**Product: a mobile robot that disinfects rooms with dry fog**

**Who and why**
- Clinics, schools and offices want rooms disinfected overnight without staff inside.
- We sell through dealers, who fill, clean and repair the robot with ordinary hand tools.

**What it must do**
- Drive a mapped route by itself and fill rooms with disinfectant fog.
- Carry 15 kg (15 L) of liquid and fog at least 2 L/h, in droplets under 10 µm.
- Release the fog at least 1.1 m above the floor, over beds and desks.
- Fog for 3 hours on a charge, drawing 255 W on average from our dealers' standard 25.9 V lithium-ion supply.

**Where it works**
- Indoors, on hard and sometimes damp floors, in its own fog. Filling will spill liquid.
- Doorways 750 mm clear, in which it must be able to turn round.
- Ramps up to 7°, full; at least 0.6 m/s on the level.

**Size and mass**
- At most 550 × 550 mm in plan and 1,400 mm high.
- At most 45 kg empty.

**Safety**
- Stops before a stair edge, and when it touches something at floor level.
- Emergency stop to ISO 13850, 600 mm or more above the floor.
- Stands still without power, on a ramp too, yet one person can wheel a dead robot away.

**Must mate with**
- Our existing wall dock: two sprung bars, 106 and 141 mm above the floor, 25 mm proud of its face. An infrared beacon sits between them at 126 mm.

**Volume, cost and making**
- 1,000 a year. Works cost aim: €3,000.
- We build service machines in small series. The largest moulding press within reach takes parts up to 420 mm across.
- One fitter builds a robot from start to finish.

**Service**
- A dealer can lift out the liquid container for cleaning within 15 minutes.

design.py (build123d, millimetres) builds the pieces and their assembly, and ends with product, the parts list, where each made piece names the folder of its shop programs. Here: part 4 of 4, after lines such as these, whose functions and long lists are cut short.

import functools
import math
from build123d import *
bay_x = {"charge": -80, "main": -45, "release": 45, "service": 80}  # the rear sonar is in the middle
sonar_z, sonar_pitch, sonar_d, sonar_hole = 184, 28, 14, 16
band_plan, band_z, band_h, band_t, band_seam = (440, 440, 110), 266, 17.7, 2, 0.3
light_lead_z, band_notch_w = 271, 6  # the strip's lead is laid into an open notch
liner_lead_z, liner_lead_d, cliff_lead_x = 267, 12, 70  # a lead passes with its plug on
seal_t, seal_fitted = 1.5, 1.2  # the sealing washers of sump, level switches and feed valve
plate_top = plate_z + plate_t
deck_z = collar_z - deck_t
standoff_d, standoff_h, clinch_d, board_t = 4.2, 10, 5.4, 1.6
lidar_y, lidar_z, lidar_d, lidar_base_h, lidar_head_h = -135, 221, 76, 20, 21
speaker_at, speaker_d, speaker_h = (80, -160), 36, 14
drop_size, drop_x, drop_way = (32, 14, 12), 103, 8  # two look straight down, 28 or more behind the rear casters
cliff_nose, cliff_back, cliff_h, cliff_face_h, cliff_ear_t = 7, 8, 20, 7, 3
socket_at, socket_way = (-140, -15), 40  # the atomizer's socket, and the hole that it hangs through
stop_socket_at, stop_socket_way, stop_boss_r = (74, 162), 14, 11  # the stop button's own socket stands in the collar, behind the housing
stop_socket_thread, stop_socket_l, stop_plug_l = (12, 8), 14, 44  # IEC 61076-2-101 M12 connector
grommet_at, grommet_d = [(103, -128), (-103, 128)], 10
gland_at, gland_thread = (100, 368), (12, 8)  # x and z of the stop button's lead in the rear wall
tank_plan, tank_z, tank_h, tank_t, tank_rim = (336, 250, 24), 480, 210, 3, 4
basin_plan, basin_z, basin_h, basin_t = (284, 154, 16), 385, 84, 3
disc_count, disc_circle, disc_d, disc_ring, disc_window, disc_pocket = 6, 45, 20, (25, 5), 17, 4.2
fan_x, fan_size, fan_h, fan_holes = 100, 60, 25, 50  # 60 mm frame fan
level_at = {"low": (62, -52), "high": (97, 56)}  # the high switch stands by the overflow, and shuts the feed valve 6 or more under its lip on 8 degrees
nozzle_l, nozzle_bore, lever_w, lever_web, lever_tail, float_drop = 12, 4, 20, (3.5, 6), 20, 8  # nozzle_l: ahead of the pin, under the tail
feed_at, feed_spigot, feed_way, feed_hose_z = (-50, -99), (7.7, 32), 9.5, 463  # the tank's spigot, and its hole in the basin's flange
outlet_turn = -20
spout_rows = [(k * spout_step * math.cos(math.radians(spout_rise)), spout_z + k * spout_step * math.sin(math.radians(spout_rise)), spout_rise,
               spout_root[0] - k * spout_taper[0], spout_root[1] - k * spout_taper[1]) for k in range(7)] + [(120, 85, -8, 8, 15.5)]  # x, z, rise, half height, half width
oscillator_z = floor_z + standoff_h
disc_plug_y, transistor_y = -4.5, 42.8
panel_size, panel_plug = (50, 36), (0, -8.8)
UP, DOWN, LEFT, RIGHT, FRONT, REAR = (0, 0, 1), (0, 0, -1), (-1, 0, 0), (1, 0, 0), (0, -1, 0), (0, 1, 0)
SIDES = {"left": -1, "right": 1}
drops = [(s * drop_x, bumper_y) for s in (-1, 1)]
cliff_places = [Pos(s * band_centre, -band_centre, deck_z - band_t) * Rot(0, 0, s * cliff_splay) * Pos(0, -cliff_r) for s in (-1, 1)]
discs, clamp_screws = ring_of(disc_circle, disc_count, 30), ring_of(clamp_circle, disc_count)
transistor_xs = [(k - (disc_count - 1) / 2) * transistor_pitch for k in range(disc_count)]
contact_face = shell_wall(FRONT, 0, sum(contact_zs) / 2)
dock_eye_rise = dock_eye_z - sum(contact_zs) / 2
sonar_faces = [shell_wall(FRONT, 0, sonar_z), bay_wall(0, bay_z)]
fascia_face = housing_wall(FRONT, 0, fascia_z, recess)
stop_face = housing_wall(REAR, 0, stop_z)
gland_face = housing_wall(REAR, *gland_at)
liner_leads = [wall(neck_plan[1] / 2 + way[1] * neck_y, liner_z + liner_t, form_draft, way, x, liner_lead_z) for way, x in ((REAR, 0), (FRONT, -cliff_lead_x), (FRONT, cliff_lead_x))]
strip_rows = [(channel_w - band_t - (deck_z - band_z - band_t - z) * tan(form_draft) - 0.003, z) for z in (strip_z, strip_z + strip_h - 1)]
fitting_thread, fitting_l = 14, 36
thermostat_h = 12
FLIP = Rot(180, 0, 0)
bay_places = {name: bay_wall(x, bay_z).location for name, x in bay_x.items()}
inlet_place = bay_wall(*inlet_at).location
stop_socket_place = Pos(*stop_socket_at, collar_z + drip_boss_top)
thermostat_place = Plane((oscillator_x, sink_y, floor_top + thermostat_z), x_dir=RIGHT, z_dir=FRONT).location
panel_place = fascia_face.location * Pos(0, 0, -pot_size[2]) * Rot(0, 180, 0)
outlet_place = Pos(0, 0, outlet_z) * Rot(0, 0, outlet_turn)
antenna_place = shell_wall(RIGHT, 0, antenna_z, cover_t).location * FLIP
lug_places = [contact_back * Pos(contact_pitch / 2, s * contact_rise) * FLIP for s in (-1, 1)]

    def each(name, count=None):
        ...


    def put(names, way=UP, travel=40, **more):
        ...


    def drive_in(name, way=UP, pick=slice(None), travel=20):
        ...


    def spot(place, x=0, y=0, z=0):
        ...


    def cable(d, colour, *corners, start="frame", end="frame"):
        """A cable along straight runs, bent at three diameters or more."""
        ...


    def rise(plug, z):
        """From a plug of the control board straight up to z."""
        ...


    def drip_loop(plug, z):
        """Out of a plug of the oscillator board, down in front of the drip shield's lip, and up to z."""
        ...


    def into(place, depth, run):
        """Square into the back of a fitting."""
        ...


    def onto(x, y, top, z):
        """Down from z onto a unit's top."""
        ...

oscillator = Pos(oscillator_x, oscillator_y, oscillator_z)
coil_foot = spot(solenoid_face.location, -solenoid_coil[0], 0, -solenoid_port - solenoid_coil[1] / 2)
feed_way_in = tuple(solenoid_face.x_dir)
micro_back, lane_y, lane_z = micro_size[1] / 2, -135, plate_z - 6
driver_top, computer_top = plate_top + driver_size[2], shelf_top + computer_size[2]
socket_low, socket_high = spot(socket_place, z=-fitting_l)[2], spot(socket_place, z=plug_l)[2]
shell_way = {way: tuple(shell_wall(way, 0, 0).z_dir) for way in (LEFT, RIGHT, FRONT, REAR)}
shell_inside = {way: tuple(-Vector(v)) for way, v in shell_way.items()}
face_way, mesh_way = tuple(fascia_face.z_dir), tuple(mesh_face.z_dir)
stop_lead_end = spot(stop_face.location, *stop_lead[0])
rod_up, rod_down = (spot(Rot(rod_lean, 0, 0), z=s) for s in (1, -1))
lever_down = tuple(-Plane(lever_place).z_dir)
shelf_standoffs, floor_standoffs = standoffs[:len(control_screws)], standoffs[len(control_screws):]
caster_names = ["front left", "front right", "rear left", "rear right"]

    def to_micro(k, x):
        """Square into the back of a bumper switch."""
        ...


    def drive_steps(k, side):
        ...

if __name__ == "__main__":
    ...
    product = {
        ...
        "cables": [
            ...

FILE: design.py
            cable(2.5, "yellow", spot(inlet_place, z=-stop_socket_l), spot(inlet_place, z=-stop_socket_l - 40),
                  spot(bay_places["release"], 0, -6, -fitting_l - 17), spot(bay_places["release"], 0, -6, -fitting_l)),
            *[cable(3, "white", *rise("brakes", z), (72, 60, z), *onto(s * 35, 130, driver_top, z)) for s, z in zip(SIDES.values(), (187, 179))],
            cable(2.5, "green", *rise("bumper", 190), (*grommet_at[0], 190), (*grommet_at[0], 76), *to_micro(0, 8)),
            *[cable(2.5, "green", *to_micro(0, s * 3)[::-1], (s * 20, lane_y, lane_z), (s * 168, lane_y, lane_z), *to_micro(k, 0)) for k, s in enumerate(SIDES.values(), 2)],
            cable(2.5, "green", *rise("bumper", 202), (*grommet_at[1], 202), (*grommet_at[1], 76), *to_micro(1, 8)),
            cable(5, "red", *rise("charge", 190), (-86, 20, 190), (bay_x["charge"], 110, 190), *into(bay_places["charge"], fitting_l, 25)),
            *[cable(3, colour, *rise("contacts", z), (x, -100, z), (x, -205, z), (x, -205, spot(p, -13, 0, 2)[2]), (x, spot(p, -13, 0, 2)[1], spot(p, -13, 0, 2)[2]), spot(p, -13, 0, 2))
              for p, colour, x, z in zip(lug_places, ("black", "red"), (-26, -20), (172, 178))],
            cable(3, "grey", *rise("sonar", sonar_z - 4), (-10, -110, sonar_z - 4), *into(sonar_faces[0].location * Pos(-10, -3), 16, 24)),
            cable(3, "grey", *rise("rear sonar", 208), (10, 110, 208), *into(sonar_faces[1].location * Pos(-10, -3), 16, 24)),
            cable(3, "grey", *rise("dock", 165), (0, -110, 165), (0, -207, 165), *into(contact_face.location * Pos(0, dock_eye_rise), 11, 16)),
            *[cable(3, "grey", *rise(f"cliff {side}", 198), (lead.origin.X, -40, 198), (lead.origin.X, -40, liner_lead_z), (lead.origin.X, -100, liner_lead_z),
                    spot(place, 0, cliff_back + 20, liner_lead_z - deck_z), spot(place, 0, cliff_back, liner_lead_z - deck_z)) for side, lead, place in zip(SIDES, liner_leads[1:], cliff_places)],
            *[cable(3, "grey", *rise(f"drop {side}", 182), (lane, 30, 182), (lane, 125, 182), (lane, 155, 135), (x, y - 30, plate_top + 7), (x, y - drop_size[1] / 2, plate_top + 7))
              for side, (x, y), lane in zip(SIDES, drops, (-72, 80))],
            cable(2.5, "blue", *rise("light", 234), (0, 120, 234), (0, 120, light_lead_z), (0, band_plan[1] / 2 - strip_rows[0][0], light_lead_z)),
            cable(4, "black", *rise("computer", 192), *onto(25, 42, computer_top, 192)),
            cable(3.5, "black", (0, lidar_y + lidar_d / 2, lidar_z + 6), *onto(8, 42, computer_top, lidar_z + 6)),
            cable(2.5, "black", *onto(*speaker_at, plate_top + speaker_h, 124)[::-1], (112, -165, 124), (112, -165, 222), (90, -40, 222), *onto(45, 42, computer_top, 222)),
            cable(1.5, "black", spot(antenna_place, z=1), spot(antenna_place, z=12), (150, 0, 195), *onto(55, 50, computer_top, 195)),
            cable(4, "blue", *onto(30, 102, computer_top, 200)[::-1], (bay_x["service"], 110, 200), *into(bay_places["service"], fitting_l, 25)),
            cable(5, "orange", *drip_loop("supply", 352), *onto(socket_at[0], socket_at[1] - 2, socket_high, 352)),
            cable(2.5, "grey", *drip_loop("status", 344), (-55, -15, 344), *onto(socket_at[0], socket_at[1] + 3, socket_high, 344)),
            cable(3.5, "yellow", stop_lead_end, (0, 130, stop_lead_end[2]), (0, 130, 450), (gland_at[0], 120, 420), spot(gland_face.location, z=-27), spot(gland_face.location, z=40),
                  (stop_socket_at[0], *spot(gland_face.location, z=40)[1:]), *onto(*stop_socket_at, spot(stop_socket_place, z=stop_plug_l)[2], gland_at[1])),
            cable(4, "grey", *drip_loop("panel", 335), (0, -100, 335), spot(panel_place, 0, -75, -3), spot(panel_place, *panel_plug, -3)),
            *[cable(2.5, "black", *drip_loop(plug, 350), *onto(*at, basin_z + basin_t + seal_fitted - 13, 350)) for plug, at in zip(("low", "feed"), level_at.values())],
            cable(2.5, "blue", *drip_loop("feed", 328), *onto(*coil_foot, 328)),
            cable(2.5, "white", *drip_loop("heat", 358), *into(thermostat_place * FLIP, thermostat_h, 40)),
            cable(2.5, "red", *drip_loop("fan", 340), (fan_x, -45, 340), (fan_x, -45, basin_z - 8), (fan_x, -fan_size / 2, basin_z - 8)),
            *[cable(2, "yellow", *(spot(oscillator, x, y, z) for y, z in ((disc_plug_y, board_t), (disc_plug_y, 22), (-50, 22), (-62, 9), (-74, 22), (-74, 52))), *onto(*at, basin_z - 2.7, oscillator_z + 52))
              for x, at in zip(transistor_xs, sorted(discs, key=lambda p: (round(p[0]), p[1])))],
        ],
        "order": [
            put("Base plate-1"), put(each("Grommet", 2), UP, 15),
            *[put([f"Bumper mount stud-{k}", f"Bumper mount rubber-{k}", f"Bumper mount stud-{k + 4}"], DOWN, 20) for k in range(1, 5)],
            put(each("Bumper switch spacer", 8), DOWN, 15), *[put([f"Bumper switch-{k}", f"Bumper switch leaf-{k}"], DOWN, 20) for k in range(1, 5)],
            drive_in("Bumper switch screw, thread lock", DOWN, travel=30), put("Skirt-1", DOWN, 80), put(each("Bumper mount nut", 4), DOWN, 15),
            put(each("Keeper", 4), DOWN, 25), put(each("Keeper washer", 4), DOWN, 15), drive_in("Keeper screw, thread lock", DOWN, travel=30),
            *[put([f"Caster {part}-{k}" for part in ("plate", "fork", "wheel")], DOWN, 100) for k in range(1, 5)], drive_in("Caster screw, thread lock", DOWN),
            put("Battery tray-1", DOWN, 80), drive_in("Tray screw, thread lock", DOWN),
            put(each("Pivot fork", 2), DOWN, 70), drive_in("Fork screw"),
            *[step for k, side in enumerate(SIDES, 1) for step in drive_steps(k, side)],
            put(each("Bump stop", 2), rod_up, 90), put(each("Suspension spring", 2), rod_up, 110), put(each("Spring seat", 2), rod_up), put(each("Preload nut", 2), rod_up),
            put(each("Shelf pillar", 4)), drive_in("Pillar screw", DOWN), put("Battery pad-1", UP, 110), put("Battery-1", UP, 110),  # in service it drops out with its tray
            put(["Motor driver-1", "Converter-1", "Fog fuse-1", "Speaker-1", *each("Drop sensor", 2)], UP, 60), drive_in("Unit screw, thread lock"), drive_in("Drop sensor screw"),
            {"group": "shelf", "steps": [put("Shelf-1"), put(shelf_standoffs, DOWN, 20), put("Battery pad-2", DOWN, 20), put(each("Cable clip", 2), UP, 20)]},
            put("@shelf", UP, 100), drive_in("Shelf screw"), put(["Control board-1", "Navigation computer-1"], UP, 90), drive_in("Control board screw"), drive_in("Computer screw, thread lock"),
            {"group": "lidar", "steps": [put("Lidar bracket-1"), put(["Lidar base-1", "Lidar head-1"]), drive_in("Lidar screw", DOWN)]},
            put("@lidar", UP, 90), drive_in("Bracket screw, thread lock"), put(each("Post", 4), UP, 180), drive_in("Post screw", DOWN),
            {"group": "shell", "steps": [
                put("Base shell-1"), put(each("Sonar sleeve", 4)[:2], shell_inside[FRONT], 15), put("Sonar-1", shell_inside[FRONT], 20),
                put(each("Sonar sleeve", 4)[2:], shell_inside[REAR], 15), put("Sonar-2", shell_inside[REAR], 20),
                put(each("Charging contact", 2), shell_way[FRONT], 15), put("Contact block-1", shell_inside[FRONT], 15), put(each("Contact sleeve", 4), shell_inside[FRONT], 15),
                put(each("Ring lug", 2) + each("Contact washer", 2), shell_inside[FRONT], 15),
                drive_in("Contact screw", shell_inside[FRONT]), put("Dock receiver-1", shell_inside[FRONT], 20), put("Antenna-1", shell_inside[RIGHT], 15),
                put(["Main switch-1", "Brake release-1", "Charging socket-1", "Service port-1", "Release inlet-1"], shell_way[REAR], 60), put(each("Panel nut", 4), shell_inside[REAR], 45),
                put("Release inlet nut-1", shell_inside[REAR], 25)]},
            put("@shell", UP, 220), drive_in("Shell screw", shell_way[LEFT], slice(2)), drive_in("Shell screw", shell_way[RIGHT], slice(2, 4)),
            {"group": "band", "steps": [put("Light diffuser-1"), put("LED strip-1", UP, 25)]},
            {"group": "drip tray", "steps": [
                put("Drip tray-1"), put("Atomizer socket-1", UP, 45), put("Panel nut-5", DOWN, 45), put("Stop socket-1", UP, 25), put("Stop socket nut-1", DOWN, 25),
                put("Sump seal-1", UP, 20), put("Sump outlet-1", UP, 45), put("Sump nut-1", DOWN, 35)]},
            {"group": "deck", "steps": [
                put("Deck-1"), put("@band", DOWN, 30), drive_in("Diffuser screw", DOWN), put(each("Cliff sensor", 2), DOWN, 20), drive_in("Cliff sensor screw", DOWN),
                put("Slot liner-1", DOWN, 40), drive_in("Liner screw", DOWN), put("@drip tray", UP, 50), put("Downpipe-1", DOWN, 25), put("Downpipe clip-1", DOWN, 220)]},
            # the hose is led into its hole in the base plate by hand, before the deck is set down
            put("@deck", UP, 240), drive_in("Deck screw, thread lock"),
            {"group": "collar", "steps": [put("Collar-1"), put("Drain cock-1", shell_way[REAR], 35), put("Drain cock nut-1", shell_inside[REAR], 30)]},
            put("@collar", UP, 50), drive_in("Collar screw", shell_way[LEFT], slice(2)), drive_in("Collar screw", shell_way[RIGHT], slice(2, 4)),
            {"group": "oscillator", "steps": [put("Oscillator board-1"), put(each("Oscillator transistor", disc_count), UP, 20)]},
            {"group": "floor", "steps": [
                put("Atomizer floor-1"), put(floor_standoffs + each("Clinch nut", 4), DOWN, 20), put("Heat sink-1"), drive_in("Sink screw, thread lock", DOWN),
                put("@oscillator", UP, 110), drive_in("Oscillator screw"), drive_in("Transistor screw", FRONT), put("Thermostat-1", FRONT, 20), drive_in("Thermostat screw", FRONT),
                put("Drip shield-1", FRONT, 110), drive_in("Shield screw", FRONT), put(each("Tank column", 4)), drive_in("Column screw, thread lock", DOWN)]},
            put(each("Foot spacer", 4), UP, 110), put("@floor", UP, 110), drive_in("Foot screw"), put("Atomizer plug-1", UP, 100),
            # the hose is bent from straight and pushed on its spigots by hand
            {"group": "drain", "steps": [put("Drain hose-1"), put("Hose clip-1", UP, 15), put("Hose clip-2", shell_way[REAR], 15)]}, put("@drain", shell_inside[REAR], 20),
            {"group": "feed", "steps": [put("Feed hose-1"), put("Hose clip-3", UP, 15), put("Hose clip-4", tuple(-Vector(feed_way_in)), 15)]},
            {"group": "lever", "steps": [put("Float lever-1"), put("Valve pad-1", lever_down, 10), put("Float-1", lever_down, 25)]},
            {"group": "basin", "steps": [
                put("Basin-1"), *[put([f"Piezo disc-{k}", f"Disc seal-{k}"], DOWN, 15) for k in range(1, disc_count + 1)], put("Disc clamp-1", DOWN, 15), drive_in("Clamp screw", DOWN),
                put(each("Level switch seal", 2), UP, 90), put(["Low level switch-1", "High level switch-1"], UP, 105), put(each("Level switch nut", 2), DOWN, 20),
                put("Feed valve seal-2", DOWN, 10), put("Feed valve-1", DOWN, 25), put("Feed valve seal-1", UP, 90), put("Nozzle-1", UP, 90), put("@feed", feed_way_in, 20),
                put("@lever", UP, 65), put("Float pin-1", LEFT, 80),
                put(["Fan frame-1", "Fan rotor-1"], DOWN, 30), drive_in("Fan screw", DOWN, travel=40), put("Overflow tube-1", DOWN, 25), put("Overflow clip-1", DOWN, 100), put("Basin gasket-1", UP, 10)]},
            put("@basin", UP, 190), put(each("Dome nut", 4), UP, 20),
            # for cleaning, mast, lid, the stop plug, four screws and the housing come off, and the drained tank lifts out of its hose and off the open basin
            {"group": "tank", "steps": [put("Tank-1"), put("Tank gasket-1", UP, 15), put("Strainer-1", UP, 220)]}, put("@tank", UP, 80),
            {"group": "panel", "steps": [
                put(["Potentiometer-1", "Potentiometer shaft-1"]), put("Panel board-1", tuple(-fascia_face.z_dir), 10), put("Fascia-1", face_way, 25), put("Potentiometer nut-1", face_way, 25), put("Knob-1", face_way, 25)]},
            {"group": "housing", "steps": [
                put("Housing-1"), put("Level window-1", FRONT, 10), put(each("Mesh insert", 2), REAR, 10), put("Intake filter-1", mesh_way, 10), put("Intake mesh-1", mesh_way, 10), drive_in("Mesh screw", mesh_way),
                put(["Emergency stop switch-1", "Emergency stop button-1"], mesh_way, 20), drive_in("Stop station screw", tuple(-stop_face.z_dir)),
                put("Gland-1", mesh_way, 15), put("Gland nut-1", tuple(-gland_face.z_dir), 15), put("@panel", FRONT, 25)]},
            put("@housing", UP, 420), drive_in("Housing screw"), put("Stop plug-1", UP, 20), put("Lid-1", UP, 20),
            {"group": "mast", "steps": [put("Mast foot-1"), put("Foot O-ring-1", DOWN, 55), put("Mast-1", UP, 35)]}, put("@mast", UP, 75),
            {"group": "outlet", "steps": [put("Outlet half-1"), put("Outlet half-2", spot(Rot(0, 0, outlet_turn), y=1), 20), put("Outlet O-ring-1", DOWN, 20)]}, put("@outlet", UP, 30),
        ],
        "show": [
            {"move": {"knob": 120}, "seconds": 0.8},
            {"light": True, "seconds": 0.3},
            {"move": {"roll": 600, "lidar": 1440, "fan": 2880, "float valve": float_drop}, "seconds": 2},
            {"move": {"outlet": 200, "lidar": 2160, "fan": 4320, "float valve": 0, **{f"{name} swivel": 180 for name in caster_names}}, "seconds": 1.2},
            {"move": {"roll": 0, "outlet": 360, "lidar": 3600, "fan": 7200}, "seconds": 2},
        ],
        "spec": {
            "size": [500, 500, 1260],
            "grams": 39000,
            "volts": 25.9, "watts": 255, "run_hours": 3,
            "flows": [
                {"of": "water", "bar": 0.02, "in": [*feed_at, tank_z + 1], "out": [-60, 0, basin_z + 25], "open": {"float valve": 0}, "shut": {"float valve": float_drop}, "bore": 3},
                {"of": "air", "bar": 0.001, "in": [fan_x, 0, basin_z + 10], "out": spot(outlet_place, spout_rows[-2][0], 0, spout_rows[-2][1]), "bore": 10},
            ],
        },
    }
